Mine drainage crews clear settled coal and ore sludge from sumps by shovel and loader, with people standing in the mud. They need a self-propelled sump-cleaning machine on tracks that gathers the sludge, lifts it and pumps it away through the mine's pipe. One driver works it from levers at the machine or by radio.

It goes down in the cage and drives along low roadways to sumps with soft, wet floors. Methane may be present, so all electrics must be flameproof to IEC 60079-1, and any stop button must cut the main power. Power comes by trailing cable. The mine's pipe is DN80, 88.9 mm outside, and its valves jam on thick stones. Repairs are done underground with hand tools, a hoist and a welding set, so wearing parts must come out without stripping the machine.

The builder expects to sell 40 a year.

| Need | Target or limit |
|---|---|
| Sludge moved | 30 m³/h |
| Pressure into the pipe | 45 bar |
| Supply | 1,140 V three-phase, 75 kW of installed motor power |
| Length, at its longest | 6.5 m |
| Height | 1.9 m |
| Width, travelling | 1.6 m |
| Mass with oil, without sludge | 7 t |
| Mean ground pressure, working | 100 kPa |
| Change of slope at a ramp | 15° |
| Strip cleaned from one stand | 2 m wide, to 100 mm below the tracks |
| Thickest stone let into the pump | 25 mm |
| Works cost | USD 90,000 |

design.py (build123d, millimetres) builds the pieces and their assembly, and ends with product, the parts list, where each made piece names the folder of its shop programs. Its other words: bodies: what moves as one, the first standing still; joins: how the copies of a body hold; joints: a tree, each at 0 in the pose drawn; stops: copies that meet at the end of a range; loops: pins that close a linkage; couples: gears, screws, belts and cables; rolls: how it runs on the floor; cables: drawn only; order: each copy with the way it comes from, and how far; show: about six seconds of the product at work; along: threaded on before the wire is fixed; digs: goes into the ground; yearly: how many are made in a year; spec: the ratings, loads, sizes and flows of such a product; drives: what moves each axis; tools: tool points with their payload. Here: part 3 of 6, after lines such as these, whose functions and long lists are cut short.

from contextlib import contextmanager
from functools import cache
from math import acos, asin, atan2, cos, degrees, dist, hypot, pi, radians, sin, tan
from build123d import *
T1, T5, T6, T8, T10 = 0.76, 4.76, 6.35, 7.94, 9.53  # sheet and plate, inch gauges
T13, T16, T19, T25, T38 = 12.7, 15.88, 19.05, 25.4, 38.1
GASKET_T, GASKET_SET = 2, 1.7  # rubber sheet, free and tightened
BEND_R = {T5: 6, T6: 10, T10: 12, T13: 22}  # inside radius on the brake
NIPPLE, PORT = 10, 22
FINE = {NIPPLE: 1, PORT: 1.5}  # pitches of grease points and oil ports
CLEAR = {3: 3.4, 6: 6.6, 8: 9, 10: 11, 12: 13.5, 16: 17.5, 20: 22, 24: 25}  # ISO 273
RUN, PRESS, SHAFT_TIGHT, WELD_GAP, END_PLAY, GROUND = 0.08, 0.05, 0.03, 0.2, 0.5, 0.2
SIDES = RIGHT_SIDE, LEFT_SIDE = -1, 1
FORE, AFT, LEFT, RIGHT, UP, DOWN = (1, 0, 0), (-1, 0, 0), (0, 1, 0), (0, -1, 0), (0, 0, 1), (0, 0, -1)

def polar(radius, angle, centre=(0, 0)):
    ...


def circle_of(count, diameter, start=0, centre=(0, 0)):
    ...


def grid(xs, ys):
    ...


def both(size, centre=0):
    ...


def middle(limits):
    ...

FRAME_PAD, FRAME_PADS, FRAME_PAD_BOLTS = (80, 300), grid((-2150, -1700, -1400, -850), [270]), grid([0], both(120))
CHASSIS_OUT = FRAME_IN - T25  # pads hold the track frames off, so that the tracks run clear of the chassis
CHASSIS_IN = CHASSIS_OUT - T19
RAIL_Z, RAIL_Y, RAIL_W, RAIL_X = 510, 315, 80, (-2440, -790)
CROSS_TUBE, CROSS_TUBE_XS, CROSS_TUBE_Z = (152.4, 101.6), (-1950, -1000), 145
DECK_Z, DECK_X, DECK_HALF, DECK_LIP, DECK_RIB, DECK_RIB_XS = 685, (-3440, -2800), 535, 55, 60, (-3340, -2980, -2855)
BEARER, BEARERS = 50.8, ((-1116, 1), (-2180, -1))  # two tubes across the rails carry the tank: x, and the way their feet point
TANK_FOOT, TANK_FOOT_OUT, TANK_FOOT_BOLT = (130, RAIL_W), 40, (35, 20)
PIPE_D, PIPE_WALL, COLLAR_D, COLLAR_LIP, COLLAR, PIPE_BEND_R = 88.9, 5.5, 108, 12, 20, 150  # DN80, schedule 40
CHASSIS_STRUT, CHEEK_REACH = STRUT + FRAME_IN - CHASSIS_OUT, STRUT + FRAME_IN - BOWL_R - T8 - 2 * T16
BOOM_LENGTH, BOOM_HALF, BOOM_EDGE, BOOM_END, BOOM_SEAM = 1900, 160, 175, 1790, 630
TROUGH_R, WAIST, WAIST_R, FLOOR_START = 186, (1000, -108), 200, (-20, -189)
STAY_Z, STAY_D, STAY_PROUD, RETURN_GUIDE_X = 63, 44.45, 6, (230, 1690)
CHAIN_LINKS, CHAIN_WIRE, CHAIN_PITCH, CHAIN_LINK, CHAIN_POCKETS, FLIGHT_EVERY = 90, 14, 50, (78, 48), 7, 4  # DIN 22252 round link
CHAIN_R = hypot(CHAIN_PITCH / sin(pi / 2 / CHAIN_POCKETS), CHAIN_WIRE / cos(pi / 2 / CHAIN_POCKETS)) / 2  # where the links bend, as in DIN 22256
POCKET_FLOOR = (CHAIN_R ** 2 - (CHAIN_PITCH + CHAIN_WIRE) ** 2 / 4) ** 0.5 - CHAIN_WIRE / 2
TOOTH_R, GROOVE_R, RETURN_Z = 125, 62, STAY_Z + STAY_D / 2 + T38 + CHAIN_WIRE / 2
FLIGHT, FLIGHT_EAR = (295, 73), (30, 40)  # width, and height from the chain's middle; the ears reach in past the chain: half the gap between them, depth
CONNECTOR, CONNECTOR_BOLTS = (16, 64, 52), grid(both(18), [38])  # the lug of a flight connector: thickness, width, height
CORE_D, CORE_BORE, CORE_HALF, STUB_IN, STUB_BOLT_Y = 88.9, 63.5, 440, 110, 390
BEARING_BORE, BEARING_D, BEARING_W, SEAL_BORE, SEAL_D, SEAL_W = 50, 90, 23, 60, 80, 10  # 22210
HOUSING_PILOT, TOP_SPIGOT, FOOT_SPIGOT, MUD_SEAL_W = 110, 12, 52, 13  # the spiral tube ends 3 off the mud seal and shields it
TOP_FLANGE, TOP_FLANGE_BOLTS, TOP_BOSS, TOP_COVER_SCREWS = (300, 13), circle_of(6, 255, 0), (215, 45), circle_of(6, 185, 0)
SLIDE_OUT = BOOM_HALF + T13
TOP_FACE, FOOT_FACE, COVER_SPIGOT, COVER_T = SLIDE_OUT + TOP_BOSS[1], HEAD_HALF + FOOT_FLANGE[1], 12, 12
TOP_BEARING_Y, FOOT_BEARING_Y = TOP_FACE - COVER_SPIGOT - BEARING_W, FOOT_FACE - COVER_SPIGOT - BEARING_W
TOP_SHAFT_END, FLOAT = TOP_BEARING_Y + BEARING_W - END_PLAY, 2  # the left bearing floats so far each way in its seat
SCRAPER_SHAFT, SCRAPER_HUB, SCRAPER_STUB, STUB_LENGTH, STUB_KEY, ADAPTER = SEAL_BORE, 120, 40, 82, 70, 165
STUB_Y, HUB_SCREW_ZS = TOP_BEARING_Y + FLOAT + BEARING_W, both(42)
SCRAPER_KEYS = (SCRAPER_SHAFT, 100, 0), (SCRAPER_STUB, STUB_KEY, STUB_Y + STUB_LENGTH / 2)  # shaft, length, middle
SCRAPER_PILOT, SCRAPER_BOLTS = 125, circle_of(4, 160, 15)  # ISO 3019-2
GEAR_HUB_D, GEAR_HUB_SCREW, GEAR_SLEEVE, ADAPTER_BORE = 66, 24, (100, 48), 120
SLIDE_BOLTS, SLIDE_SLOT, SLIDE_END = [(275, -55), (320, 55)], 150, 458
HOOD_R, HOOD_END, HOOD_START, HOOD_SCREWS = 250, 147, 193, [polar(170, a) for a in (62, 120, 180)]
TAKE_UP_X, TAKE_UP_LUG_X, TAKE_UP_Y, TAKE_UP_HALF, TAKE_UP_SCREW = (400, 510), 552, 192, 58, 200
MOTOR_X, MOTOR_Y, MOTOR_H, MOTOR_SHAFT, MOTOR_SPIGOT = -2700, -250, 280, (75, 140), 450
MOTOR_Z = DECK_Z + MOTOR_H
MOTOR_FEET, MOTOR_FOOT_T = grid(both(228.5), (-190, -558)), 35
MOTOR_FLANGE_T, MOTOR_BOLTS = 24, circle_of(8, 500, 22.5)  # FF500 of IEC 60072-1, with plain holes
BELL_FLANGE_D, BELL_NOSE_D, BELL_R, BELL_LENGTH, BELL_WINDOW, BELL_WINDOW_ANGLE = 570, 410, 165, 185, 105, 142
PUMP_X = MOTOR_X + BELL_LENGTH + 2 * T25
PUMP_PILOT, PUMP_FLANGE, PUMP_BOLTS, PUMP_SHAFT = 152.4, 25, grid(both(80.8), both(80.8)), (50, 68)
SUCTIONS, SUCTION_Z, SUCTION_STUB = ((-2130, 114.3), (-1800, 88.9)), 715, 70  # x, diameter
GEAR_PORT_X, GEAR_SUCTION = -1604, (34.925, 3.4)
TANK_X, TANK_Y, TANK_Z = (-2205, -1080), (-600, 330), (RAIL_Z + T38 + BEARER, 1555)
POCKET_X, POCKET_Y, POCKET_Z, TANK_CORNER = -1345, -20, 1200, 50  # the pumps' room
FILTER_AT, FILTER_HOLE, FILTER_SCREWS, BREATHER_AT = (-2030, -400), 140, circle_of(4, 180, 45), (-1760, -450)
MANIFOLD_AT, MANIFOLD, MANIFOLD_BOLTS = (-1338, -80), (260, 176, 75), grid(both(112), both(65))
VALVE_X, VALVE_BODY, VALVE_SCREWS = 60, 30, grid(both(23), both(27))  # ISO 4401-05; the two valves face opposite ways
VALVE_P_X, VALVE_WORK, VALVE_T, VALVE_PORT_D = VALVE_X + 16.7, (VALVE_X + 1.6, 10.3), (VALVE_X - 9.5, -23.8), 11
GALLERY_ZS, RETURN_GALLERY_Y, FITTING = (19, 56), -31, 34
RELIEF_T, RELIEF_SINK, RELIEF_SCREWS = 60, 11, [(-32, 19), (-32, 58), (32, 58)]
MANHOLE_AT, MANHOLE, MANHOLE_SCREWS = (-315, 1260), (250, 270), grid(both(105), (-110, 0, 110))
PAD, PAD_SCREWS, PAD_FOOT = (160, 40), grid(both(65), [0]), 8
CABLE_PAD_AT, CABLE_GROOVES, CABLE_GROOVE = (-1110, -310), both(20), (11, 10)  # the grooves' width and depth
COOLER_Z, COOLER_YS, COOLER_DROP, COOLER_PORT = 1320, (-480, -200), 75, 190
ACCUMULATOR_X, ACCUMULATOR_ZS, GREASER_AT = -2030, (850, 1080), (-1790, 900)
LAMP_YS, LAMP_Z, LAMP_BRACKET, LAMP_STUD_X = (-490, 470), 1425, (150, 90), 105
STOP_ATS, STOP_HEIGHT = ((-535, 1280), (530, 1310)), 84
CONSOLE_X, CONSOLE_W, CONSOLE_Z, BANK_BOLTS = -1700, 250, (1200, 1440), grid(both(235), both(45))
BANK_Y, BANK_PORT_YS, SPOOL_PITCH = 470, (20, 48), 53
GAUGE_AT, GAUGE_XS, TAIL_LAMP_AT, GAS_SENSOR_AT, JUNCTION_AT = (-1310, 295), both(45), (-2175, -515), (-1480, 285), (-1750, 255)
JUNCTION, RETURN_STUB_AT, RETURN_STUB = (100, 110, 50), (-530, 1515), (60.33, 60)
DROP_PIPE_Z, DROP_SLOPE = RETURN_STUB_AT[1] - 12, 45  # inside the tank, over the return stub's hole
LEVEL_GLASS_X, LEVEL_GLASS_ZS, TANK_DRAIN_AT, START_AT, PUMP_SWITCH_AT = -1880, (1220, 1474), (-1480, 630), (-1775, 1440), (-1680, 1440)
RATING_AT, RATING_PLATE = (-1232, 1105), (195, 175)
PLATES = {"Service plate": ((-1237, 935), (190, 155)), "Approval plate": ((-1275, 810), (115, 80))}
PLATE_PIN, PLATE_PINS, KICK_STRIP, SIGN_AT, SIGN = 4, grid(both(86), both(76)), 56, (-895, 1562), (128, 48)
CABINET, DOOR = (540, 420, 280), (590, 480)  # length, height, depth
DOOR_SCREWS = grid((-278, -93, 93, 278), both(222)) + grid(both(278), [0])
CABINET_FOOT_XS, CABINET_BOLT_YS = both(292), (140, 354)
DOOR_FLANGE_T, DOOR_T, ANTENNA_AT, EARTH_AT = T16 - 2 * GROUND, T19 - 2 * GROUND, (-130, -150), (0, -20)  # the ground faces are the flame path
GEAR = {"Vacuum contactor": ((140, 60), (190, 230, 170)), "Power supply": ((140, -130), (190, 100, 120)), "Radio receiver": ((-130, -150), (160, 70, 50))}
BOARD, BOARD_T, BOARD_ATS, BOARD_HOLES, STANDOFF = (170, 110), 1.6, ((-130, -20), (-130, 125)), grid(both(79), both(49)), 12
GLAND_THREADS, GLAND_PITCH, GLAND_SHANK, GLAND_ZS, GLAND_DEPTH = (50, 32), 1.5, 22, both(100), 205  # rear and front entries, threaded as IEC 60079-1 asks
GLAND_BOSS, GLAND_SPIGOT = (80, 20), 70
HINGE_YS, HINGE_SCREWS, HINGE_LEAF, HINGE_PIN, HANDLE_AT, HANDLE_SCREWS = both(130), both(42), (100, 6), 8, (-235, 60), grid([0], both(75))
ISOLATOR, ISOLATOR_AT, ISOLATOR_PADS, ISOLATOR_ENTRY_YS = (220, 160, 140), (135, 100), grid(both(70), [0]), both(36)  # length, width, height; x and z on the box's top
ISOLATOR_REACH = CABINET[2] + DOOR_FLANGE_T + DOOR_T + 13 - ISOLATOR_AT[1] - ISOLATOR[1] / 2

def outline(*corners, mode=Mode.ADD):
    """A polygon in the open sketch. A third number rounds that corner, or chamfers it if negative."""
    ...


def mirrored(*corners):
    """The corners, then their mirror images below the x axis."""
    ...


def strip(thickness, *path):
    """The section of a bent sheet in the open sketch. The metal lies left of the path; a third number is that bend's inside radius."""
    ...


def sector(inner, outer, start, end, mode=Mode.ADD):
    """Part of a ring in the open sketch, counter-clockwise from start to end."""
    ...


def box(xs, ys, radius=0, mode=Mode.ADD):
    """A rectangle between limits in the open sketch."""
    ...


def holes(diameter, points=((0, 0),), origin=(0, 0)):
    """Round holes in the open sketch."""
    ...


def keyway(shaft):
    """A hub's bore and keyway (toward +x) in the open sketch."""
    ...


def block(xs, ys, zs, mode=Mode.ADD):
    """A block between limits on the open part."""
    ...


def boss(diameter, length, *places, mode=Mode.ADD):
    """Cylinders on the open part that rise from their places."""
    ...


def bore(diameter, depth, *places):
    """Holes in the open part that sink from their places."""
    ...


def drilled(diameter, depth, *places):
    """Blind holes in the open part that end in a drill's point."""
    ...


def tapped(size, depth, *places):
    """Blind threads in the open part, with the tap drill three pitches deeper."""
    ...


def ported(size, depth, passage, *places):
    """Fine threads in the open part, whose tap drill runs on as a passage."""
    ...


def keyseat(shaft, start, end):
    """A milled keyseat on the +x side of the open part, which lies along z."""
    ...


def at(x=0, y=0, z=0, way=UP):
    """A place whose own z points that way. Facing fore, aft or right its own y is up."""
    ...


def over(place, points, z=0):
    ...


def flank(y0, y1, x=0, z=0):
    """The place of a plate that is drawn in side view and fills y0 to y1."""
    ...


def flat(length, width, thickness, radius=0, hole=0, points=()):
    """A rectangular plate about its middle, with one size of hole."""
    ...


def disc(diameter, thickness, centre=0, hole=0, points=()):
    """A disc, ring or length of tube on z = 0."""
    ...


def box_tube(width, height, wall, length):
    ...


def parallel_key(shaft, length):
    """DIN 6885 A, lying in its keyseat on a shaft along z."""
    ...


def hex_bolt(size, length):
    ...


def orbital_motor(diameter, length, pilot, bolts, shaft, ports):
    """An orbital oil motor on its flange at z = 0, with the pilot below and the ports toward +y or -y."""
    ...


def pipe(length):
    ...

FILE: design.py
def make_chain_wheel():
    """One side of a pocket wheel. The flat links lie in the pockets, and the teeth bear on their ends."""
    floor, line, end = POCKET_FLOOR - 0.1, POCKET_FLOOR + CHAIN_WIRE / 2, CHAIN_LINK[0] / 2 - END_PLAY
    with BuildPart() as part:
        with BuildSketch():
            Circle(TOOTH_R)
            with Locations(*(Rot(0, 0, 360 * i / CHAIN_POCKETS) for i in range(CHAIN_POCKETS))):
                outline(*mirrored((floor, end / 2), (floor - 1.5, end), (line, end), (line + 7.5, end + 7), (line + 14, end + 18), (TOOTH_R + 5, end + 18)), mode=Mode.SUBTRACT)
            holes(CORE_D + WELD_GAP)
        extrude(amount=T16)
    return part.part


def make_chain_rim():
    """The floor of the groove for the upright links; the room above it lets the mud out."""
    return disc(2 * GROOVE_R, T19, CORE_D + WELD_GAP)


@cache
def chain_links():
    """The place of each link in side view: x along the chain, y outward. The first link lies flat."""
    def touch(x, spot, s):
        reach = Vector(spot) - Vector(x, 0)
        return polar(CHAIN_R, degrees(atan2(reach.Y, reach.X) + s * acos(CHAIN_R / reach.length)), (x, 0))

    waist, rise, fall = (WAIST[0], WAIST[1] + FLIGHT[1] + END_PLAY), (RETURN_GUIDE_X[0] + 60, RETURN_Z), (RETURN_GUIDE_X[1] - 60, RETURN_Z)
    top, foot = (touch(0, waist, -1), touch(0, rise, 1)), (touch(BOOM_LENGTH, fall, -1), touch(BOOM_LENGTH, waist, 1))
    runs = [Edge.make_line(top[1], rise), Edge.make_line(rise, fall), Edge.make_line(fall, foot[0]), Edge.make_three_point_arc(foot[0], (BOOM_LENGTH + CHAIN_R, 0), foot[1]),
            Edge.make_line(foot[1], waist), Edge.make_line(waist, top[0]), Edge.make_three_point_arc(top[0], (-CHAIN_R, 0), top[1])]
    wrapped = CHAIN_POCKETS * CHAIN_PITCH / (pi * CHAIN_R)  # the chain lies on a wheel in chords
    lengths, bends = [run.length * (wrapped if run.geom_type == GeomType.CIRCLE else 1) for run in runs], []
    for i in range(CHAIN_LINKS):
        left = (i + i % 2 * CHAIN_WIRE / CHAIN_PITCH) * sum(lengths) / CHAIN_LINKS
        for run, length in zip(runs, lengths):
            if 0 <= left < length:
                bends.append(run @ (left / length))
            left -= length
    return [Pos((a + b) / 2) * Rot(0, 0, degrees(atan2(b.Y - a.Y, b.X - a.X))) for a, b in zip(bends, bends[1:] + bends[:1])]


def pocket_angle(x):
    """Where a flat link lies on the wheel at x, in side view."""
    link = min(chain_links()[::2], key=lambda place: (place.position - Vector(x + CHAIN_R * (1 if x else -1), 0)).length)
    return degrees(atan2(link.position.Y, link.position.X - x))


def flight_seats():
    """The face of each connector's lug that its flight is bolted to: y outward from the chain's middle, z the way it travels."""
    return [link * Location(Plane(((CONNECTOR[0] - T10) / 2, 0, 0), DOWN, FORE)) for link in chain_links()[:-2:FLIGHT_EVERY]]


def make_scraper_chain():
    """Every fourth link is a forged connector with a lug for its flight; one of them closes the chain."""
    (length, width), (thickness, lug_width, height) = CHAIN_LINK, CONNECTOR
    with BuildPart() as link:
        with BuildSketch():
            SlotOverall(length, width)
            SlotOverall(length - 2 * CHAIN_WIRE - 1, width - 2 * CHAIN_WIRE, mode=Mode.SUBTRACT)
        extrude(amount=CHAIN_WIRE / 2, both=True)
    with BuildPart() as lug:
        with BuildSketch():
            outline((-width / 2 + 2, 0), (width / 2 - 2, 0), (lug_width / 2, 20), (lug_width / 2, height, 8), (-lug_width / 2, height, 8), (-lug_width / 2, 20))
            holes(12, CONNECTOR_BOLTS)
        extrude(amount=-thickness)
    with BuildPart() as part:
        with Locations(*(place * Rot(90 * (i % 2 == 0), 0, 0) for i, place in enumerate(chain_links()))):
            add(link.part)
        with Locations(*flight_seats()):
            add(lug.part)
    return part.part


def make_scraper_flight():
    half, height = FLIGHT[0] / 2, FLIGHT[1]
    (gap, depth), notch = FLIGHT_EAR, TOOTH_R - POCKET_FLOOR - CHAIN_WIRE / 2 + 3
    with BuildPart() as part:
        with BuildSketch():
            outline((-gap, notch, 3), (gap, notch, 3), (gap, -depth, 4), (half, -depth, 8), (half, height, 4), (-half, height, 4), (-half, -depth, 8), (-gap, -depth, 4))
            holes(CLEAR[12], CONNECTOR_BOLTS)
        extrude(amount=T10)
    return part.part


def make_scraper_hub():
    with BuildPart() as part:
        with BuildSketch():
            Circle(CORE_D / 2)
            keyway(SCRAPER_SHAFT)
        extrude(amount=SCRAPER_HUB)
        bore(10, CORE_D / 2, *(at(0, CORE_D / 2, SCRAPER_HUB / 2 + z, LEFT) for z in HUB_SCREW_ZS))
    return part.part


def make_scraper_shaft():
    r, seat, stub, left = (SCRAPER_SHAFT - RUN) / 2, BEARING_BORE / 2, SCRAPER_STUB / 2 - 0.02, TOP_BEARING_Y + FLOAT
    with BuildPart() as part:
        with BuildSketch(Plane.XZ):
            outline((0, -TOP_SHAFT_END), (seat, -TOP_SHAFT_END, -1), (seat, -TOP_BEARING_Y), (r, -TOP_BEARING_Y, -1), (r, left, -1), (seat, left), (seat, STUB_Y - END_PLAY, -1),
                    (stub, STUB_Y - END_PLAY), (stub, STUB_Y + STUB_LENGTH - FLOAT, -1), (0, STUB_Y + STUB_LENGTH - FLOAT))
        revolve(axis=Axis.Z)
        for shaft, length, z in SCRAPER_KEYS:
            keyseat(shaft, *both(length / 2 + 0.1, z))
        tapped(12, 24, at(z=-TOP_SHAFT_END, way=DOWN))
    return part.part


def make_coupling_hub():
    # its crowned teeth, which run in the sleeve and let the shaft tilt as the chain is tensioned, aren't drawn
    with BuildPart() as part:
        with BuildSketch():
            Circle(GEAR_HUB_D / 2)
            keyway(SCRAPER_STUB)
        extrude(amount=STUB_LENGTH - FLOAT)
        bore(10, GEAR_HUB_D / 2, at(0, GEAR_HUB_D / 2, GEAR_HUB_SCREW, LEFT))
    return part.part


def make_coupling_sleeve():
    return disc(*GEAR_SLEEVE, GEAR_HUB_D)


def make_motor_adapter():
    r = (BEARING_D - RUN) / 2
    with BuildPart() as part:
        with BuildSketch(Plane.XZ):
            outline((38, 2 * FLOAT - COVER_SPIGOT), (r, 2 * FLOAT - COVER_SPIGOT, -1), (r, 0), (TOP_BOSS[0] / 2, 0), (TOP_BOSS[0] / 2, ADAPTER, -1.5),
                    (SCRAPER_PILOT / 2, ADAPTER, -1), (SCRAPER_PILOT / 2, ADAPTER - ADAPTER_BORE), (38, ADAPTER - ADAPTER_BORE))
        revolve(axis=Axis.Z)
        bore(CLEAR[10], ADAPTER, *over(at(z=ADAPTER), TOP_COVER_SCREWS))
        tapped(12, 24, *over(at(z=ADAPTER), SCRAPER_BOLTS))
    return part.part


def make_scraper_motor():
    return orbital_motor(132, 215, SCRAPER_PILOT, SCRAPER_BOLTS, SCRAPER_STUB + 10, 1)


def make_scraper_motor_shaft():
    end = STUB_Y + 2 * STUB_LENGTH - TOP_FACE - ADAPTER
    with BuildPart() as part:
        boss(SCRAPER_STUB + 10, 42.5 - end, at(z=end))
        boss(SCRAPER_STUB + 18, 5, at(z=37.5))
        boss(SCRAPER_STUB - 0.04, STUB_LENGTH, at(z=end, way=DOWN))
        with Locations((0, 0, end - STUB_LENGTH / 2)):
            add(parallel_key(SCRAPER_STUB, STUB_KEY))
    return part.part


def make_take_up_slide():
    with BuildPart() as part:
        with BuildSketch():
            outline((-128, -169), (102, -169, 40), (172, -100, 30), (SLIDE_END, -100, 35), (SLIDE_END, 100, 35), (172, 100, 30), (102, 169, 40), (-128, 169))
            sector(100, hypot(128, 169), degrees(atan2(169, -128)), 360 - degrees(atan2(169, -128)))
            with Locations(*((x + 25, z) for x, z in SLIDE_BOLTS)):
                SlotOverall(SLIDE_SLOT, CLEAR[16], mode=Mode.SUBTRACT)
            holes(HOUSING_PILOT)
            holes(15, grid((280, 355), [0]))
            holes(12, TOP_FLANGE_BOLTS)
            holes(10, HOOD_SCREWS)
        extrude(amount=T13)
    return part.part


def make_take_up_block():
    start, end = TAKE_UP_X
    with BuildPart() as part:
        with BuildSketch():
            outline((start, -20, 5), (end - 25, -20, 5), (end - 25, -40, 5), (end, -40, 5), (end, 40, 5), (end - 25, 40, 5), (end - 25, 20, 5), (start, 20, 5))
        extrude(amount=T38)
    return part.part


def make_take_up_lug():
    height = TAKE_UP_Y - BOOM_HALF
    with BuildPart() as part:
        with BuildSketch():
            outline((-TAKE_UP_HALF, -height), (TAKE_UP_HALF, -height), (TAKE_UP_HALF, 5, 10), (24, 26, 10), (-24, 26, 10), (-TAKE_UP_HALF, 5, 10))
            holes(20)
        extrude(amount=T25)
    return part.part


def make_take_up_gusset():
    height = TAKE_UP_Y - BOOM_HALF
    with BuildPart() as part:
        with BuildSketch():
            outline((0, 0), (0, height), (-22, height), (-36, 10), (-36, 0))
        extrude(amount=T13)
    return part.part


def make_hood_cheek():
    inner = TOP_FLANGE[0] / 2 + 3
    with BuildPart() as part:
        with BuildSketch():
            sector(inner - 20, HOOD_R, 90, HOOD_START)
            outline((0, 0), (HOOD_END - 25, 110), (HOOD_END, BOOM_EDGE - 30), (HOOD_END, HOOD_R), (0, HOOD_R))
            holes(2 * inner)
            holes(CLEAR[10], HOOD_SCREWS)
        extrude(amount=T5)
    return part.part


def make_hood():
    with BuildPart() as part:
        with BuildSketch():
            sector(HOOD_R - T5, HOOD_R, 90, HOOD_START)
            box((0, HOOD_END), (HOOD_R - T5, HOOD_R))
        extrude(amount=SLIDE_OUT, both=True)
    return part.part


# ================================================================ power unit: z along the shaft, x the machine's y
def radial(radius, angle, z):
    """A place that faces away from the z axis, with its own x along that axis."""
    return Location(Plane((*polar(radius, angle), z), UP, polar(1, angle)))


MOTOR_PLATES = {"Motor nameplate": (radial(276, 135, -265), (105, 65)), "Rotation plate": (radial(291, 135, -868), (35, 75))}

def make_motor():
    feet = -MOTOR_H + MOTOR_FOOT_T
    with BuildPart() as part:
        with BuildSketch(Plane.XZ):
            outline((37.6, 5), (MOTOR_SPIGOT / 2 - 0.05, 5, -1), (MOTOR_SPIGOT / 2 - 0.05, 0), (275, 0), (275, -MOTOR_FLANGE_T), (205, -MOTOR_FLANGE_T), (235, -85), (235, -700), (290, -700), (290, -980, 75),
                    (205, -980), (205, -968), (0, -968), (0, -150), (37.6, -150))
        revolve(axis=Axis.Z)
        with BuildSketch(Plane.XY.offset(-90)):
            with Locations(*(Rot(0, 0, a) for a in range(-35, 216, 10))):
                box((230, 274), both(4.5))
        extrude(amount=-610)
        with BuildSketch(Plane.XY.offset(-968)):  # fan grille
            for r in (50, 100, 150):
                Circle(200 - r + 25)
                Circle(200 - r + 10, mode=Mode.SUBTRACT)
        extrude(amount=-12)
        for s in SIDES:
            block(sorted((s * 165, s * 272)), (-MOTOR_H, feet), (-690, -115))
            for start, end in ((-145, -115), (-440, -310), (-690, -620)):
                with BuildSketch(Plane.XY.offset(start)):
                    outline((s * 165, feet), (s * 268, feet), (s * 240, -130), (s * 165, -130))
                extrude(amount=end - start)
        bore(24, MOTOR_FOOT_T, *(at(x, feet, z, LEFT) for x, z in MOTOR_FEET))
        with BuildSketch(Plane.XZ.offset(-225) * Pos(0, -215)):  # terminal box
            RectangleRounded(210, 270, 25)
        extrude(amount=-130)
        with BuildSketch(Plane.XZ.offset(-345) * Pos(0, -215)):
            RectangleRounded(255, 315, 25)
        extrude(amount=-100)
        with BuildSketch(Plane.XZ.offset(-440) * Pos(0, -215)):
            RectangleRounded(300, 375, 20)
        extrude(amount=-42)
        boss(80, 60, at(125, 390, -215, FORE))  # cable entry
        for y, length in ((420, 20), (482, 9)):  # the lid's bolts
            boss(22, length, *(at(x, y, z - 215, LEFT) for x, z in grid(both(134), (-168, 0, 168))))
        boss(46, 50, at(0, 230, -520, LEFT))  # seat of the lifting eye
        boss(22, 8, *(radial(288, a, -750) for a in range(20, 360, 60)))  # cowl screws
        boss(44, 55, radial(230, 130, -540), radial(230, 180, -150))  # grease point and earth boss
        boss(14, 75, radial(230, 130, -540))
        for place, size in MOTOR_PLATES.values():
            with Locations(place):
                Box(*size, 48, align=(Align.CENTER, Align.CENTER, Align.MAX))
        bore(18.5, MOTOR_FLANGE_T, *over(at(), MOTOR_BOLTS))
    return part.part


def make_motor_nameplate():
    return flat(*MOTOR_PLATES["Motor nameplate"][1], T1, 4)


def make_rotation_plate():
    return flat(*MOTOR_PLATES["Rotation plate"][1], T1, 4)


def make_motor_shaft():
    diameter, length = MOTOR_SHAFT
    with BuildPart() as part:
        boss(diameter + SHAFT_TIGHT, length + 149.5, at(z=-149.5))
        with Locations((0, 0, 80)):
            add(parallel_key(diameter, 110))
    return part.part


JAWS_AT, JAW_LENGTH, COUPLING_D = MOTOR_SHAFT[1], 26, 150


def coupling_hub(shaft, length):
    """One half of the jaw coupling, its jaws above z = 0."""
    with BuildPart() as part:
        with BuildSketch():
            Circle(COUPLING_D / 2)
            keyway(shaft)
        extrude(amount=-length)
        with BuildSketch():
            for a in range(0, 360, 90):
                sector(48, COUPLING_D / 2 - 1, a + 10, a + 35)
        extrude(amount=JAW_LENGTH - 2)
    return part.part


def make_motor_hub():
    return coupling_hub(MOTOR_SHAFT[0], 120)


def make_pump_hub():
    return coupling_hub(PUMP_SHAFT[0], 55)


def make_coupling_spider():
    with BuildPart() as part:
        with BuildSketch():
            sector(30, 47, 0, 180)
            sector(30, 47, 180, 360)
            for a in range(0, 360, 45):
                sector(46, COUPLING_D / 2, a - 10, a + 10)
        extrude(amount=JAW_LENGTH)
    return part.part


def make_bell_flange():
    with BuildPart() as part:
        with BuildSketch():
            Circle(BELL_FLANGE_D / 2)
            holes(2 * BELL_R - 50)
            holes(CLEAR[16], MOTOR_BOLTS)
        extrude(amount=T25)
        bore(MOTOR_SPIGOT, 6, at(z=T25))
    return part.part


def make_bell_nose():
    return disc(BELL_NOSE_D, T25, PUMP_PILOT, 20, PUMP_BOLTS)


def bell_window():
    """The room of the inspection window, with edges square to the rolled plate."""
    facing = Plane((0, 0, BELL_LENGTH / 2), UP, polar(1, BELL_WINDOW_ANGLE))
    r = BELL_WINDOW / 2
    return Solid.make_loft([Wire([Edge.make_ellipse(r, r * h / (BELL_R + 6), facing.offset(h))]) for h in (BELL_R - 40, BELL_R + 5)], ruled=True)


def make_bell_shell():
    with BuildPart() as part:
        with BuildSketch():
            sector(BELL_R - T10, BELL_R, -44.8, 314.8)
        extrude(amount=BELL_LENGTH)
        add(bell_window(), mode=Mode.SUBTRACT)
    return part.part


def make_window_plug():
    with BuildPart() as part:
        add(disc(2 * BELL_R - 4, BELL_LENGTH, 2 * BELL_R - 2 * T10))
        add(bell_window(), mode=Mode.INTERSECT)
    return part.part


def make_bell_rib():
    with BuildPart() as part:
        with BuildSketch():
            outline((BELL_R, 0), (BELL_FLANGE_D / 2 - 10, 0), (BELL_NOSE_D / 2 - 5, BELL_LENGTH), (BELL_R, BELL_LENGTH))
        extrude(amount=T13)
    return part.part


PUMP_STATIONS, PUMP_PORT = (415, 705, 800, 930), 135  # ends of the four sections; depth of the suction faces


def make_main_pump():
    end = PUMP_STATIONS[0]
    with BuildPart() as part:
        with BuildSketch():
            RectangleRounded(255, 255, 75)
            holes(CLEAR[20], PUMP_BOLTS)
        extrude(amount=PUMP_FLANGE)
        boss(PUMP_PILOT - 0.1, 12, at(way=DOWN))
        boss(194, end, at())
        for width, height, start, stop, radius in ((262, 116, 35, 200, 25), (116, 262, 35, 200, 25), (255, 250, 200, 300, 45)):
            with BuildSketch(Plane.XY.offset(start)):
                RectangleRounded(width, height, radius)
            extrude(amount=stop - start)
        boss(86, 284, at(-142, 0, 115, FORE))  # swash plate trunnions
        block((-110, -30), (110, 165), (150, 330))  # regulator
        block((-150, -100), (-120, -30), (150, 290))  # pressure port
        boss(12, 6, *over(at(-142, 0, 115, AFT), circle_of(4, 64, 45)))  # screws of the trunnion's cover
        boss(18, 8, *over(at(-150, -75, 220, AFT), grid(both(28), both(48))))  # and of the port's flange
        block(both(75), (-PUMP_PORT, 0), both(70, SUCTIONS[0][0] - PUMP_X))
        bore(PUMP_SHAFT[0] + 0.1, 90, at(z=-12, way=DOWN))
    return part.part


def make_pump_shaft():
    diameter, length = PUMP_SHAFT
    with BuildPart() as part:
        boss(diameter + SHAFT_TIGHT, length + 77.5, at(z=-length))
        with Locations((0, 0, -42)):
            add(parallel_key(diameter, 48))
    return part.part


def make_feed_pump():
    start, joint_face, end, _ = PUMP_STATIONS
    with BuildPart() as part:
        boss(150, end - start, at(z=start))
        for width, height, a, b in ((250, 190, start, start + 60), (225, 150, start + 60, joint_face - 110), (255, 195, joint_face - 110, joint_face), (225, 150, joint_face + 20, end)):
            with BuildSketch(Plane.XY.offset(a)):
                RectangleRounded(width, height, 22)
            extrude(amount=b - a)
        boss(66, 272, at(-136, 0, start + 150, FORE))  # swash plate trunnions
        boss(26, 16, *over(at(z=start + 60), grid(both(104), both(74))), *over(at(z=joint_face), grid(both(106), both(76))))  # housing screws
        block(both(55), (-PUMP_PORT, 0), both(55, SUCTIONS[1][0] - PUMP_X))
        block(both(35), (70, 125), (joint_face - 100, joint_face + 40))  # regulator
    return part.part


def make_gear_pump():
    _, _, start, end = PUMP_STATIONS
    with BuildPart() as part:
        with BuildSketch(Plane.XY.offset(start)):
            RectangleRounded(190, 100, 32)
        extrude(amount=end - start)
        boss(34, 215, at(-107.5, 0, GEAR_PORT_X - PUMP_X, FORE))
    return part.part


TEST_POINTS = at(-110, 145, 205, AFT), at(-110, 135, 285, AFT), at(-35, 112, 640, AFT)


def make_test_point():
    """A capped gauge connection on a pump's regulator."""
    with BuildPart() as part:
        with BuildSketch():
            RegularPolygon(11, 6, major_radius=False)
        extrude(amount=12)
        boss(14, 24, at())
        boss(20, 18, at(z=24))
    return part.part


def suction_elbow(diameter):
    """A flanged elbow that hangs under y = 0 and turns toward +x."""
    radius = MOTOR_Z - PUMP_PORT - SUCTION_Z - 18
    with BuildPart() as part:
        with BuildSketch(Plane.XZ.offset(18)):
            Circle(diameter / 2)
            holes(diameter - 12)
        revolve(axis=Axis((radius, -18, 0), UP), revolution_arc=90)
        with BuildSketch(Plane.XZ):
            RectangleRounded(diameter + 34, diameter + 24, 14)
            holes(diameter - 12)
        extrude(amount=18)
        boss(17, 10, *over(at(y=-18, way=RIGHT), grid(both(diameter / 2 + 4), both(diameter / 2 - 1))))
    return part.part


def make_main_suction_elbow():
    return suction_elbow(SUCTIONS[0][1])


def make_feed_suction_elbow():
    return suction_elbow(SUCTIONS[1][1])


# ================================================================ oil tank
TANK_IN_Y, TANK_IN_Z, TANK_IN_X = TANK_Y[0] + T5, (TANK_Z[0] + T5, TANK_Z[1] - T5), TANK_X[1] - T5


def make_tank_side():
    with BuildPart() as part:
        with BuildSketch():
            outline((TANK_X[0], TANK_Z[1]), (TANK_X[0], POCKET_Z, TANK_CORNER + T5), (POCKET_X, POCKET_Z, BEND_R[T5]), (POCKET_X, TANK_Z[0]), (TANK_X[1], TANK_Z[0], BEND_R[T5] + T5), (TANK_X[1], TANK_Z[1]))
        extrude(amount=T5)
    return part.part


def make_tank_pocket():
    with BuildPart() as part:
        with BuildSketch():
            strip(T5, (TANK_X[0], TANK_IN_Z[1]), (TANK_X[0], POCKET_Z, TANK_CORNER), (POCKET_X, POCKET_Z), (POCKET_X, TANK_IN_Z[0]))
        extrude(amount=POCKET_Y - TANK_IN_Y)
        bore(RETURN_STUB[0] - 11, T5, at(TANK_X[0], RETURN_STUB_AT[1], POCKET_Y - RETURN_STUB_AT[0], AFT))
    return part.part


def make_tank_partition():
    with BuildPart() as part:
        with BuildSketch():
            outline((TANK_X[0], TANK_IN_Z[0]), (TANK_IN_X, TANK_IN_Z[0], -8), (TANK_IN_X, TANK_IN_Z[1]), (TANK_X[0], TANK_IN_Z[1]))
            box((POCKET_X + 50, TANK_IN_X - 45), (TANK_Z[0] + 40, 1000), 30, Mode.SUBTRACT)  # the oil returns the long way round the baffle
            box((-1700, -1300), (1460, 1520), 25, Mode.SUBTRACT)
            for x, diameter in SUCTIONS:
                holes(diameter + WELD_GAP, [(x, SUCTION_Z)])
            holes(GEAR_SUCTION[0] + WELD_GAP, [(GEAR_PORT_X, MOTOR_Z)])
        extrude(amount=T5)
    return part.part


def make_main_suction_stub():
    return disc(SUCTIONS[0][1], SUCTION_STUB, SUCTIONS[0][1] - 2 * T6)


def make_feed_suction_stub():
    return pipe(SUCTION_STUB)


def make_gear_suction_stub():
    return disc(GEAR_SUCTION[0], SUCTION_STUB, GEAR_SUCTION[0] - 2 * GEAR_SUCTION[1])


def make_return_stub():
    return disc(*RETURN_STUB, RETURN_STUB[0] - 11)


def make_drop_pipe():
    """It lets the cooler's oil out under the lowest level, so that it draws no air in. Its lower edge is welded to the tank's floor."""
    diameter, slope = RETURN_STUB[0], radians(DROP_SLOPE)
    length = (DROP_PIPE_Z - POCKET_Z - T5 - diameter / 2 * cos(slope)) / sin(slope)
    with BuildPart() as part:
        add(Pos(0, 0, -diameter) * disc(diameter, length + diameter, diameter - 2 * PIPE_WALL))
        split(bisect_by=Plane(Rot(-DROP_SLOPE, 0, 0)))
    return part.part


def make_tank_back():
    height = TANK_IN_Z[1] - TANK_IN_Z[0]
    with BuildPart() as part:
        with BuildSketch():
            strip(T5, (TANK_IN_X, TANK_Y[1]), (TANK_X[0], TANK_Y[1]), (TANK_X[0], POCKET_Y + T5))
        extrude(amount=height)
        with BuildSketch(Plane.XZ.offset(-TANK_Y[1])):
            outline((TANK_IN_X - 8, 0), (TANK_IN_X, 0), (TANK_IN_X, 8))
            with Locations(*((LEVEL_GLASS_X, z - TANK_IN_Z[0]) for z in LEVEL_GLASS_ZS)):
                Circle(7)
            with Locations((TANK_DRAIN_AT[0], TANK_DRAIN_AT[1] - TANK_IN_Z[0])):
                Circle(12)
        extrude(amount=T5, mode=Mode.SUBTRACT)
    return part.part


def make_tank_front():
    width = TANK_Y[1] - TANK_IN_Y
    with BuildPart() as part:
        with BuildSketch():
            strip(T5, (TANK_X[0], TANK_Z[0]), (TANK_X[1], TANK_Z[0]), (TANK_X[1], TANK_IN_Z[1]))
        extrude(amount=width)
        block((TANK_X[0], POCKET_X), (TANK_Z[0], TANK_IN_Z[0]), (TANK_Y[1] - POCKET_Y, width), Mode.SUBTRACT)
        with BuildSketch(Plane((TANK_X[1], MANHOLE_AT[1], TANK_Y[1] - MANHOLE_AT[0]), DOWN, FORE)):
            RectangleRounded(MANHOLE[0] - 85, MANHOLE[1] - 85, 25)
        extrude(amount=-T5, mode=Mode.SUBTRACT)
    return part.part


def make_tank_lid():
    with BuildPart() as part:
        with BuildSketch():
            box(TANK_X, (TANK_IN_Y, TANK_Y[1]))
            holes(FILTER_HOLE, [FILTER_AT])
            holes(30, [BREATHER_AT])
        extrude(amount=T5)
    return part.part


def make_tank_bearer():
    return box_tube(BEARER, BEARER, T5, 2 * RAIL_Y + RAIL_W)


def make_tank_foot():
    return flat(*TANK_FOOT, T38, 8, CLEAR[16], grid([TANK_FOOT_BOLT[0]], both(TANK_FOOT_BOLT[1])))


def make_tank_pad():
    return flat(*PAD, T16, 5, 10, PAD_SCREWS)


def make_filter_ring():
    return disc(212, T16, FILTER_HOLE, 10, FILTER_SCREWS)


def make_breather_boss():
    return disc(70, T16, 24)


def make_level_boss():
    return disc(40, T16, 12)


def make_drain_boss():
    return disc(48, T16, PORT)


def make_cable_strap():
    """It holds two cables down on a tank pad, clear of the lid's front edge."""
    width, depth = CABLE_GROOVE
    with BuildPart() as part:
        with BuildSketch(Plane.XZ):
            box(both(PAD[0] / 2), (0, T16))
            for x in CABLE_GROOVES:
                box(both(width / 2, x), (-depth, depth), 5, Mode.SUBTRACT)
        extrude(amount=PAD[1] / 2, both=True)
        bore(CLEAR[10], T16, *over(at(z=T16), PAD_SCREWS))
    return part.part


def make_manifold_pad():
    return flat(*MANIFOLD[:2], T16, 8, 12, MANIFOLD_BOLTS)


def manhole_frame(thickness, hole):
    with BuildPart() as part:
        with BuildSketch():
            RectangleRounded(*MANHOLE, 25)
            RectangleRounded(MANHOLE[0] - 85, MANHOLE[1] - 85, 25, mode=Mode.SUBTRACT)
            holes(hole, MANHOLE_SCREWS)
        extrude(amount=thickness)
    return part.part


def make_manhole_ring():
    return manhole_frame(T16, 10)


def make_manhole_gasket():
    return manhole_frame(GASKET_T, CLEAR[10])


def make_manhole_cover():
    return flat(*MANHOLE, T6, 25, CLEAR[10], MANHOLE_SCREWS)


def make_return_filter():
    with BuildPart() as part:
        with BuildSketch(Plane.XZ):
            outline((0, -270), (62, -270, 15), (62, 0), (104, 0), (104, 10), (74, 10), (74, 32), (78, 32), (78, 60, 22), (0, 60))
        revolve(axis=Axis.Z)
        boss(44, 125, at(0, 0, 34, LEFT))  # inlet
        bore(CLEAR[10], 10, *over(at(z=10), FILTER_SCREWS))
    return part.part


def make_breather():
    with BuildPart() as part:
        with BuildSketch(Plane.XZ):
            outline((0, -14), (12, -14), (12, 0), (22, 0), (22, 18), (52, 18), (52, 62, 8), (0, 62))
        revolve(axis=Axis.Z)
    return part.part


def oil_ports(s):
    """The ports of the manifold's rear (-1) or front (1) valve: pressure, return, and the lower and upper work port."""
    length, width, _ = MANIFOLD
    low, high = GALLERY_ZS
    return [at(s * length / 2, 0, high, (s, 0, 0)), at(s * length / 2, RETURN_GALLERY_Y, low, (s, 0, 0)), *(at(s * VALVE_WORK[0], width / 2, z, LEFT) for z in GALLERY_ZS)]


RELIEF_SEAT, RELIEF_PORTS = at(-MANIFOLD[0] / 2, way=AFT), [(0, GALLERY_ZS[1]), (-RETURN_GALLERY_Y, GALLERY_ZS[0])]


def make_manifold():
    """Each valve has a pressure gallery of its own; they share the return."""
    length, width, height = MANIFOLD
    low, high = GALLERY_ZS
    with BuildPart() as part:
        block(both(length / 2), both(width / 2), (0, height))
        bore(CLEAR[12], height, *over(at(z=height), MANIFOLD_BOLTS))
        tapped(10, 20, *over(RELIEF_SEAT, RELIEF_SCREWS))
        for s in (-1, 1):
            tapped(6, 12, *over(at(s * VALVE_X, 0, height), VALVE_SCREWS))
            pressure, back, lower, upper = oil_ports(s)
            for port, passage in ((pressure, length / 2 - VALVE_P_X - 2), (lower, width / 2 + 7), (upper, width / 2 - 12)):
                ported(PORT, 16, passage, port)
            bore(PORT, 16, back)
            bore(PORT - FINE[PORT], length / 2, back)
            for x, y, z in ((VALVE_P_X, 0, high), (*VALVE_T, low), (VALVE_WORK[0], -VALVE_WORK[1], low), (*VALVE_WORK, high)):
                drilled(VALVE_PORT_D, height - z - 2, at(s * x, y, height))
    return part.part


def make_hose_fitting():
    with BuildPart() as part:
        with BuildSketch():
            RegularPolygon(13.5, 6, major_radius=False)
        extrude(amount=12)
        boss(PORT, FITTING + 13, at(z=-13))
        bore(14, FITTING + 13, at(z=FITTING))
    return part.part


def make_pump_valve():
    with BuildPart() as part:
        block(both(35), both(51), (0, VALVE_BODY))
        block(both(17), both(51), (VALVE_BODY, 48))
        boss(42, 55, *(at(0, s * 51, 25, (0, s, 0)) for s in SIDES))  # solenoids
        block(both(17), both(18), (48, 76))  # terminal box
        bore(CLEAR[6], VALVE_BODY, *over(at(z=VALVE_BODY), VALVE_SCREWS))
    return part.part


def make_relief_valve():
    """The rams' pressure and return lines pass through it into the manifold; its cartridge spills the one into the other."""
    height = MANIFOLD[2]
    with BuildPart() as part:
        block(both(55), (0, height), (0, RELIEF_T))
        boss(30, 25, at(0, height, RELIEF_T / 2, LEFT))
        boss(17, 45, at(0, height, RELIEF_T / 2, LEFT))  # capped adjuster
        bore(CLEAR[10], RELIEF_T, *over(at(z=RELIEF_T), RELIEF_SCREWS))
        bore(18, RELIEF_SINK, *over(at(z=RELIEF_T), RELIEF_SCREWS))
        bore(PORT, 16, *over(at(z=RELIEF_T), RELIEF_PORTS))
        bore(16, RELIEF_T, *over(at(z=RELIEF_T), RELIEF_PORTS))
    return part.part


def pad_foot(*places):
    """The foot of a bought unit that screws onto a tank pad, on the open part."""
    with Locations(*places):
        add(flat(PAD[0], PAD[1], PAD_FOOT, 5, CLEAR[10], PAD_SCREWS))


def make_oil_cooler():
    span = COOLER_YS[1] - COOLER_YS[0]
    with BuildPart() as part:
        pad_foot(*(at(x) for x in both(span / 2)))
        boss(78, 440, at(-220, -COOLER_DROP, 45, FORE))
        boss(88, 30, at(-245, -COOLER_DROP, 45, FORE), at(215, -COOLER_DROP, 45, FORE))
        for x in both(span / 2):
            block(both(25, x), (-COOLER_DROP, 15), (PAD_FOOT, 30))
        boss(46, 60, *(at(x, -COOLER_DROP, 45) for x in both(COOLER_PORT)))
    return part.part


def make_accumulator():
    span = ACCUMULATOR_ZS[1] - ACCUMULATOR_ZS[0]
    with BuildPart() as part:
        with BuildSketch(Plane.XY.offset(70)):
            outline((0, -255), (20, -255), (20, -215), (52, -200, 25), (52, 200, 30), (12, 215), (12, 250), (0, 250))
        revolve(axis=Axis((0, 0, 70), LEFT))
        block(both(35), (250, 315), (20, 115))  # charging, relief and dump valves
        pad_foot(*(at(0, y) for y in both(span / 2)))
        for y in both(span / 2):
            boss(110, 28, at(0, y - 14, 70, LEFT))
            block(both(30), both(14, y), (PAD_FOOT, 30))
    return part.part


def make_grease_pump():
    with BuildPart() as part:
        pad_foot(at())
        block(both(45), (-50, 30), (PAD_FOOT, 110))
        boss(96, 170, at(0, 30, 62, LEFT))
    return part.part


def make_level_glass():
    half = (LEVEL_GLASS_ZS[1] - LEVEL_GLASS_ZS[0]) / 2
    with BuildPart() as part:
        with BuildSketch():
            SlotCenterToCenter(2 * half, 40, rotation=90)
            holes(CLEAR[12], grid([0], both(half)))
        extrude(amount=20)
        boss(8, 2 * half, at(0, -half, 10, LEFT), mode=Mode.SUBTRACT)  # sight tube
    return part.part


def make_hollow_bolt():
    """It leads the oil from the tank into the level glass."""
    with BuildPart() as part:
        add(hex_bolt(12, 35))
        bore(6, 29, at(z=-35, way=DOWN))
        bore(4, 12, at(0, 6, -10, LEFT))
    return part.part


def make_console():
    with BuildPart() as part:
        with BuildSketch():
            strip(T6, (CONSOLE_X, CONSOLE_Z[0] + 110), (CONSOLE_X, CONSOLE_Z[0]), (TANK_X[1], CONSOLE_Z[0]), (TANK_X[1], CONSOLE_Z[1]))
        extrude(amount=CONSOLE_W)
        with BuildSketch(Plane((middle((CONSOLE_X, TANK_X[1])), CONSOLE_Z[0], TANK_Y[1] + CONSOLE_W - BANK_Y), FORE, LEFT)):
            box((-205, 152), (2, 66), 12)  # the hoses leave below
            with Locations(*BANK_BOLTS):
                Circle(CLEAR[10] / 2)
        extrude(amount=T6, mode=Mode.SUBTRACT)
    return part.part


def make_lever_bank():
    with BuildPart() as part:
        add(flat(500, 124, 12, 8, CLEAR[10], BANK_BOLTS))
        for i in range(-3, 5):  # inlet, six spools, outlet
            x = SPOOL_PITCH * (i - 0.5)
            block(both(25.5, x), both(55), (12, 115))
            if -3 < i < 4:
                boss(40, 55, at(x, -55, 55, RIGHT))  # proportional solenoid
                block(both(16, x), (55, 92), (35, 85))
                boss(11, 190, at(x, 76, 85))
                boss(28, 36, at(x, 76, 270))
                boss(24, 16, *(at(x, y, 115) for y in both(26)))  # relief valves
            if i < 4:
                boss(24, 16, *(at(x, y, 0, DOWN) for y in BANK_PORT_YS))
        block(both(205), both(45), (20, 105))
    return part.part


def make_gauge_block():
    with BuildPart() as part:
        block(both(T38 / 2), (0, T38), both(75))
        for z in GAUGE_XS:
            tapped(12, 12, at(0, T38, z, LEFT))
            bore(6, 22, at(-T38 / 2, T38 - 14, z, AFT))
    return part.part


def make_gauge():
    with BuildPart() as part:
        boss(12, 10, at(way=DOWN))
        boss(17, 14, at())
        boss(56, 28, at(0, -14, 38, LEFT))
    return part.part


def make_lamp_bracket():
    return flat(*LAMP_BRACKET, T10, 0, CLEAR[12], [(LAMP_STUD_X - LAMP_BRACKET[0] / 2, 0)])


LAMP_AXIS = Axis((0, 0, 95), FORE)


def make_lamp():
    with BuildPart() as part:
        with BuildSketch(Plane.XY.offset(LAMP_AXIS.position.Z)):
            outline((-75, 0), (-75, 58, 16), (55, 58), (75, 70), (75, 0))
        revolve(axis=LAMP_AXIS)
        boss(44, 42, at())
        boss(12, 26, at(way=DOWN))
    return part.part


def make_lamp_bezel():
    with BuildPart() as part:
        with BuildSketch(Plane.XY.offset(LAMP_AXIS.position.Z)):
            outline((75, 60), (75, 79), (98, 79, 7), (98, 60))
        revolve(axis=LAMP_AXIS)
        block((94, 100), both(3), both(66, LAMP_AXIS.position.Z))  # guard
        block((94, 100), both(66), both(3, LAMP_AXIS.position.Z))
    return part.part


def make_lamp_glass():
    return disc(120, 17)


def make_tail_lamp():
    with BuildPart() as part:
        pad_foot(at())
        block(both(24), both(18), (PAD_FOOT, 20))
        boss(50, 76, at(0, -38, 38, LEFT))
    return part.part


def make_stop_station():
    with BuildPart() as part:
        pad_foot(at())
        boss(74, 62, at(z=PAD_FOOT))
        boss(30, STOP_HEIGHT, at())
        boss(26, 52, at(0, 0, 45, AFT))  # cable entry
    return part.part


def make_start_station():
    with BuildPart() as part:
        add(make_stop_station())
        bore(22, 4, at(z=STOP_HEIGHT))  # a sunk button
    return part.part


def make_pump_switch():
    """It stays as it is turned: off, or pumping."""
    with BuildPart() as part:
        add(make_stop_station())
        block(both(13), both(4), (STOP_HEIGHT, STOP_HEIGHT + 14))  # knob
    return part.part


def make_stop_button():
    with BuildPart() as part:
        with BuildSketch(Plane.XZ):
            outline((0, 0), (27, 0), (27, 18, 10), (0, 18))
        revolve(axis=Axis.Z)
    return part.part


def make_methane_sensor():
    with BuildPart() as part:
        pad_foot(at())
        block(both(45), both(20), (PAD_FOOT, 62))
        boss(30, 30, at(0, 20, 36, LEFT))
    return part.part


def make_junction_box():
    with BuildPart() as part:
        pad_foot(at())
        with BuildSketch(Plane.XY.offset(PAD_FOOT)):
            RectangleRounded(*JUNCTION[:2], 8)
        extrude(amount=JUNCTION[2])
    return part.part


def make_kick_strip():
    return flat(TANK_X[1] - POCKET_X - 12, KICK_STRIP - 6, T5, 3)


def make_sign_bracket():
    with BuildPart() as part:
        with BuildSketch():
            outline((TANK_X[1], 1480), (-1040, 1525), (-826, 1525, 6), (-800, 1612, 6), (-1005, 1612, 6), (-1050, TANK_IN_Z[1]), (TANK_X[1], TANK_IN_Z[1]))
        extrude(amount=T10)
    return part.part


def make_operating_plate():
    return flat(*SIGN, T1, 6)


def make_rating_pad():
    """It takes the rating plate's pins, so that no hole goes into the tank."""
    return flat(*RATING_PLATE, T5, 6, PLATE_PIN, PLATE_PINS)


def make_rating_plate():
    return flat(*RATING_PLATE, T1, 6, PLATE_PIN + 0.4, PLATE_PINS)


def make_plate_pin():
    with BuildPart() as part:
        boss(PLATE_PIN, 5, at(way=DOWN))
        with BuildSketch(Plane.XZ):
            outline((0, 0), (3.5, 0), (3.5, 2.4, 2), (0, 2.4))
        revolve(axis=Axis.Z)
    return part.part


def make_service_plate():
    return flat(*PLATES["Service plate"][1], T1, 6)


def make_approval_plate():
    return flat(*PLATES["Approval plate"][1], T1, 6)


# ================================================================ control box: z out from the back wall toward the door
def gear_screws(name):
    (x, y), (length, _, _) = GEAR[name]
    return grid(both(length / 2 - 9, x), [y])


def make_cabinet_back():
    return flat(*CABINET[:2], T16, BEND_R[T13] + T13)


def make_cabinet_half():
    length, height, depth = CABINET
    with BuildPart() as part:
        with BuildSketch():
            strip(T13, (0, -height / 2), (length / 2, -height / 2), (length / 2, height / 2), (0, height / 2))
        extrude(amount=depth)
        bore(GLAND_SPIGOT + WELD_GAP, T13, *(at(length / 2, y, GLAND_DEPTH, FORE) for y in GLAND_ZS))
    return part.part


def gland_boss(thread):
    """It is welded into the wall, and a gland screws into it by 14 threads."""
    (diameter, height), r = GLAND_BOSS, GLAND_SPIGOT / 2
    with BuildPart() as part:
        with BuildSketch(Plane.XZ):
            outline((thread / 2, -T13), (r, -T13, -1), (r, 0), (diameter / 2, 0), (diameter / 2, height, -1), (thread / 2, height))
        revolve(axis=Axis.Z)
    return part.part


def make_power_gland_boss():
    return gland_boss(GLAND_THREADS[0])


def make_control_gland_boss():
    return gland_boss(GLAND_THREADS[1])


def hinge_screws(z):
    """On the rear edge of flange or door."""
    return [at(DOOR[0] / 2, y + dy, z, FORE) for y in HINGE_YS for dy in HINGE_SCREWS]


def make_cabinet_flange():
    with BuildPart() as part:
        with BuildSketch():
            RectangleRounded(*DOOR, 20)
            RectangleRounded(CABINET[0] - 30, CABINET[1] - 30, 15, mode=Mode.SUBTRACT)
            holes(10, DOOR_SCREWS)
        extrude(amount=DOOR_FLANGE_T)
        tapped(6, 11, *hinge_screws(DOOR_FLANGE_T - 8))
    return part.part


def make_cabinet_door():
    with BuildPart() as part:
        add(flat(*DOOR, DOOR_T, 20, CLEAR[10], DOOR_SCREWS))
        bore(PORT, DOOR_T, at(*ANTENNA_AT, DOOR_T))
        tapped(6, 11, *hinge_screws(8), *over(at(*HANDLE_AT, DOOR_T), HANDLE_SCREWS))
    return part.part


def hinge_leaf(s):
    """A leaf on the door's side (1) or the flange's (-1) of the joint at z = 0, with its knuckle on the same side of y = 0."""
    length, thickness = HINGE_LEAF
    with BuildPart() as part:
        block((0, thickness), both(length / 2), sorted((s * 0.5, s * 15)))
        block((0, 16), sorted((0, s * 30)), sorted((s * 0.5, s * 8)))
        boss(18, 30, at(16, 0, 0, (0, s, 0)))
        bore(CLEAR[6], thickness, *(at(thickness, y, s * 8, FORE) for y in HINGE_SCREWS))
        boss(HINGE_PIN + RUN * (s > 0), 24 + s, at(16, 0, 0, LEFT), mode=Mode.SUBTRACT if s > 0 else Mode.ADD)
    return part.part


def make_door_leaf():
    return hinge_leaf(1)


def make_pin_leaf():
    return hinge_leaf(-1)


def make_door_handle():
    half = HANDLE_SCREWS[1][1]
    with BuildPart() as part:
        with BuildSketch(Plane.YZ):
            strip(T6, (-half - 10, 0), (15 - half, 0, 2), (15 - half, 38), (half - 15, 38), (half - 15, 0, 2), (half + 10, 0))
        extrude(amount=10, both=True)
        bore(CLEAR[6], T6, *over(at(z=T6), HANDLE_SCREWS))
    return part.part


ISOLATOR_SPINDLE = at(DOOR_SCREWS[5][0] - ISOLATOR_AT[0], -ISOLATOR[1] / 2, 75, RIGHT)


def make_isolator():
    """It has a terminal chamber of its own for the trailing cable, and stands on z = 0 with its spindle toward the door."""
    length, width, height = ISOLATOR
    with BuildPart() as part:
        pad_foot(*(place * Rot(0, 0, 90) for place in over(at(), ISOLATOR_PADS)))
        with BuildSketch(Plane.XY.offset(PAD_FOOT)):
            RectangleRounded(length, width - 55, 15)
        extrude(amount=40)
        with BuildSketch(Plane.XY.offset(PAD_FOOT + 40)):
            RectangleRounded(length, width, 15)
            with Locations(*grid([x for x, _ in ISOLATOR_PADS], both(width / 2))):
                RectangleRounded(26, 54, 8, mode=Mode.SUBTRACT)  # ways for the key
        extrude(amount=height - 40)
        boss(60, 40, *(at(length / 2, y, 95, FORE) for y in ISOLATOR_ENTRY_YS))  # glands
        boss(24, ISOLATOR_REACH, ISOLATOR_SPINDLE)
    return part.part


def make_isolator_handle():
    """While the isolator is on, its tongue covers a screw of the door."""
    with BuildPart() as part:
        with BuildSketch():
            outline((-16, -95, 12), (16, -95, 12), (22, 0), (10, 70, 8), (-10, 70, 8), (-22, 0))
        extrude(amount=10)
        boss(20, 40, at(0, 55))
    return part.part


def make_antenna():
    with BuildPart() as part:
        with BuildSketch(Plane.XZ):
            outline((0, -DOOR_T), (PORT / 2, -DOOR_T), (PORT / 2, 0), (28, 0), (28, 45, 15), (0, 45))
        revolve(axis=Axis.Z)
    return part.part


def make_cabinet_foot():
    return flat(CABINET_FOOT_XS[1] * 2 + 36, T38, T38, 0, CLEAR[12], grid(CABINET_FOOT_XS, [0]))


def make_gear_plate():
    with BuildPart() as part:
        with BuildSketch():
            RectangleRounded(CABINET[0] - 50, CABINET[1] - 44, 8)
            for name in GEAR:
                holes(6, gear_screws(name))
            for centre in BOARD_ATS:
                holes(3, BOARD_HOLES, centre)
            holes(8, [EARTH_AT])
        extrude(amount=T10)
    return part.part


def switchgear(name, terminals):
    length, width, height = GEAR[name][1]
    with BuildPart() as part:
        add(flat(length, width, 4, 3, CLEAR[6], grid(both(length / 2 - 9), [0])))
        block(both(length / 2 - 22), both(width / 2 - 4), (4, height - 14))
        boss(16, 14, *over(at(z=height - 14), terminals))
    return part.part


def make_vacuum_contactor():
    return switchgear("Vacuum contactor", grid((-45, 0, 45), both(85)))


def make_power_supply():
    return switchgear("Power supply", grid(both(50), both(25)))


def make_radio_receiver():
    return switchgear("Radio receiver", grid(both(35), [0]) + grid(both(14), [20]))


def make_standoff():
    with BuildPart() as part:
        with BuildSketch():
            RegularPolygon(2.75, 6, major_radius=False)
        extrude(amount=STANDOFF)
        boss(3, 6, at(way=DOWN))
        bore(3, 8, at(z=STANDOFF))
    return part.part


def make_valve_board():
    return flat(*BOARD, BOARD_T, 0, 3.2, BOARD_HOLES)


def cable_gland(thread, passage):
    with BuildPart() as part:
        with BuildSketch():
            RegularPolygon(thread / 2 + 5, 6, major_radius=False)
        extrude(amount=12)
        boss(thread + 4, 40, at())
        boss(thread, GLAND_SHANK, at(way=DOWN))
        bore(passage, 40 + GLAND_SHANK, at(z=40))
    return part.part


def make_cable_gland():
    return cable_gland(GLAND_THREADS[0], 37)


def make_control_gland():
    return cable_gland(GLAND_THREADS[1], 23)


# ================================================================ the plan: places, bodies, joints, joins and the order of assembly
PLACES, BODIES, JOINTS, JOINS, ORDER = {}, {"frame": []}, [], [], []
bench = {"origin": Location(), "body": "frame", "steps": ORDER}
SIDE_NAME = {RIGHT_SIDE: "right", LEFT_SIDE: "left"}
OUTWARD = {RIGHT_SIDE: RIGHT, LEFT_SIDE: LEFT}


def point(place, x=0, y=0, z=0):
    return [round(v, 3) for v in (place * Pos(x, y, z)).position]


def heading(place, way=UP):
    return [round(v, 6) for v in (place * Pos(*way)).position - place.position]


@contextmanager
def on(origin=Location(), body=None):
    """What is placed inside is measured from that origin and moves with that body."""
    before = dict(bench)
    bench.update(origin=bench["origin"] * origin, body=body or bench["body"])
    yield
    bench.update(before)


def way_in(*moves):
    """Direction, distance, direction, distance ... from a piece's seat outward."""
    legs = [(heading(bench["origin"], way), distance) for way, distance in zip(moves[::2], moves[1::2])]
    return {"from": legs[0][0], "travel": legs[0][1]} if len(legs) == 1 else {"path": [[v * distance for v in way] for way, distance in legs]}


@contextmanager
def aside(name, *moves):
    """What is put inside is built on a bench of its own, and then goes in as one."""
    outer, bench["steps"] = bench["steps"], []
    yield
    ORDER.append({"group": name, "steps": bench["steps"]})
    outer.append({"put": ["@" + name], **way_in(*moves)})
    bench["steps"] = outer


def copy(piece, place=Location(), body=None, **joins):
    """One more copy of a piece, with its joins: weld=other, press=[others]."""
    PLACES.setdefault(piece, []).append(bench["origin"] * place)
    name = f"{piece}-{len(PLACES[piece])}"
    BODIES.setdefault(body or bench["body"], []).append(name)
    JOINS.extend([name, other, how] for how, others in joins.items() for other in ([others] if isinstance(others, str) else others))
    return name


def bring(names, *moves):
    bench["steps"].append({"put": list(names), **(way_in(*moves) if bench["steps"] else {})})


def put(piece, place, *moves, **more):
    name = copy(piece, place, **more)
    bring([name], *moves)
    return name


def fasten(piece, *places, singly=False, then=(), **more):
    """Screws, bolts and nuts, each along its own axis; those that point the same way go in together."""
    steps = {}
    for i, place in enumerate(places):
        steps.setdefault((i * singly, *heading(place)), []).append(copy(piece, place, **more))
    for (_, *way), names in steps.items():
        bring(names, way, int(piece.split()[1].partition("x")[2] or 30) + 2, *then)


def joint(name, parent, place, kind="hinge", **more):
    """The body of that name turns about the z of the place, or slides along it."""
    axis = bench["origin"] * place
    JOINTS.append({"name": name, "type": kind, "on": parent, "moves": name, "at": point(axis), "axis": heading(axis), **more})


def pin_up(piece, place, grip):
    """A pivot pin with its head at the place, and its keeper."""
    put(piece, place, heading(place, DOWN), grip + 5)
    keep(place * Pos(0, 0, grip + END_PLAY))


def keep(place):
    put("Pin washer", place, heading(place), 15)
    fasten("Bolt M12x20 with thread lock", place * Pos(0, 0, T6))


def plan_chassis():
    with aside("chassis"):
        sides = [put("Chassis side", flank(-CHASSIS_IN, -CHASSIS_OUT))]
        tubes = [put("Cross tube", at(x, CHASSIS_IN, CROSS_TUBE_Z, RIGHT), LEFT, 100, weld=sides) for x in CROSS_TUBE_XS]
        ribs = [put("Deck rib", at(x, 0, DECK_Z - T10 - DECK_RIB / 2, FORE), LEFT, 100, weld=sides) for x in DECK_RIB_XS]
        sides.append(put("Chassis side", flank(CHASSIS_IN, CHASSIS_OUT), LEFT, 100, weld=tubes + ribs))
        for s, side in zip(SIDES, sides):
            put("Chassis rail", at(0, s * RAIL_Y, RAIL_Z - T19), UP, 300, weld=side)
            for x, z in FRAME_PADS:
                put("Frame pad", at(x, s * CHASSIS_OUT, z, OUTWARD[s]), OUTWARD[s], 50, weld=side)
        put("Motor deck", at(DECK_X[0], 0, DECK_Z, FORE), UP, 100, weld=sides + ribs)
        plan_strut("Chassis strut", SADDLES[0], CHASSIS_STRUT, sides[0])


def plan_strut(piece, saddle, length, base):
    strut = put(piece, saddle * Pos(0, 0, -length), heading(saddle), 100, weld=base)
    put("Pipe saddle", saddle, heading(saddle), 100, weld=strut)
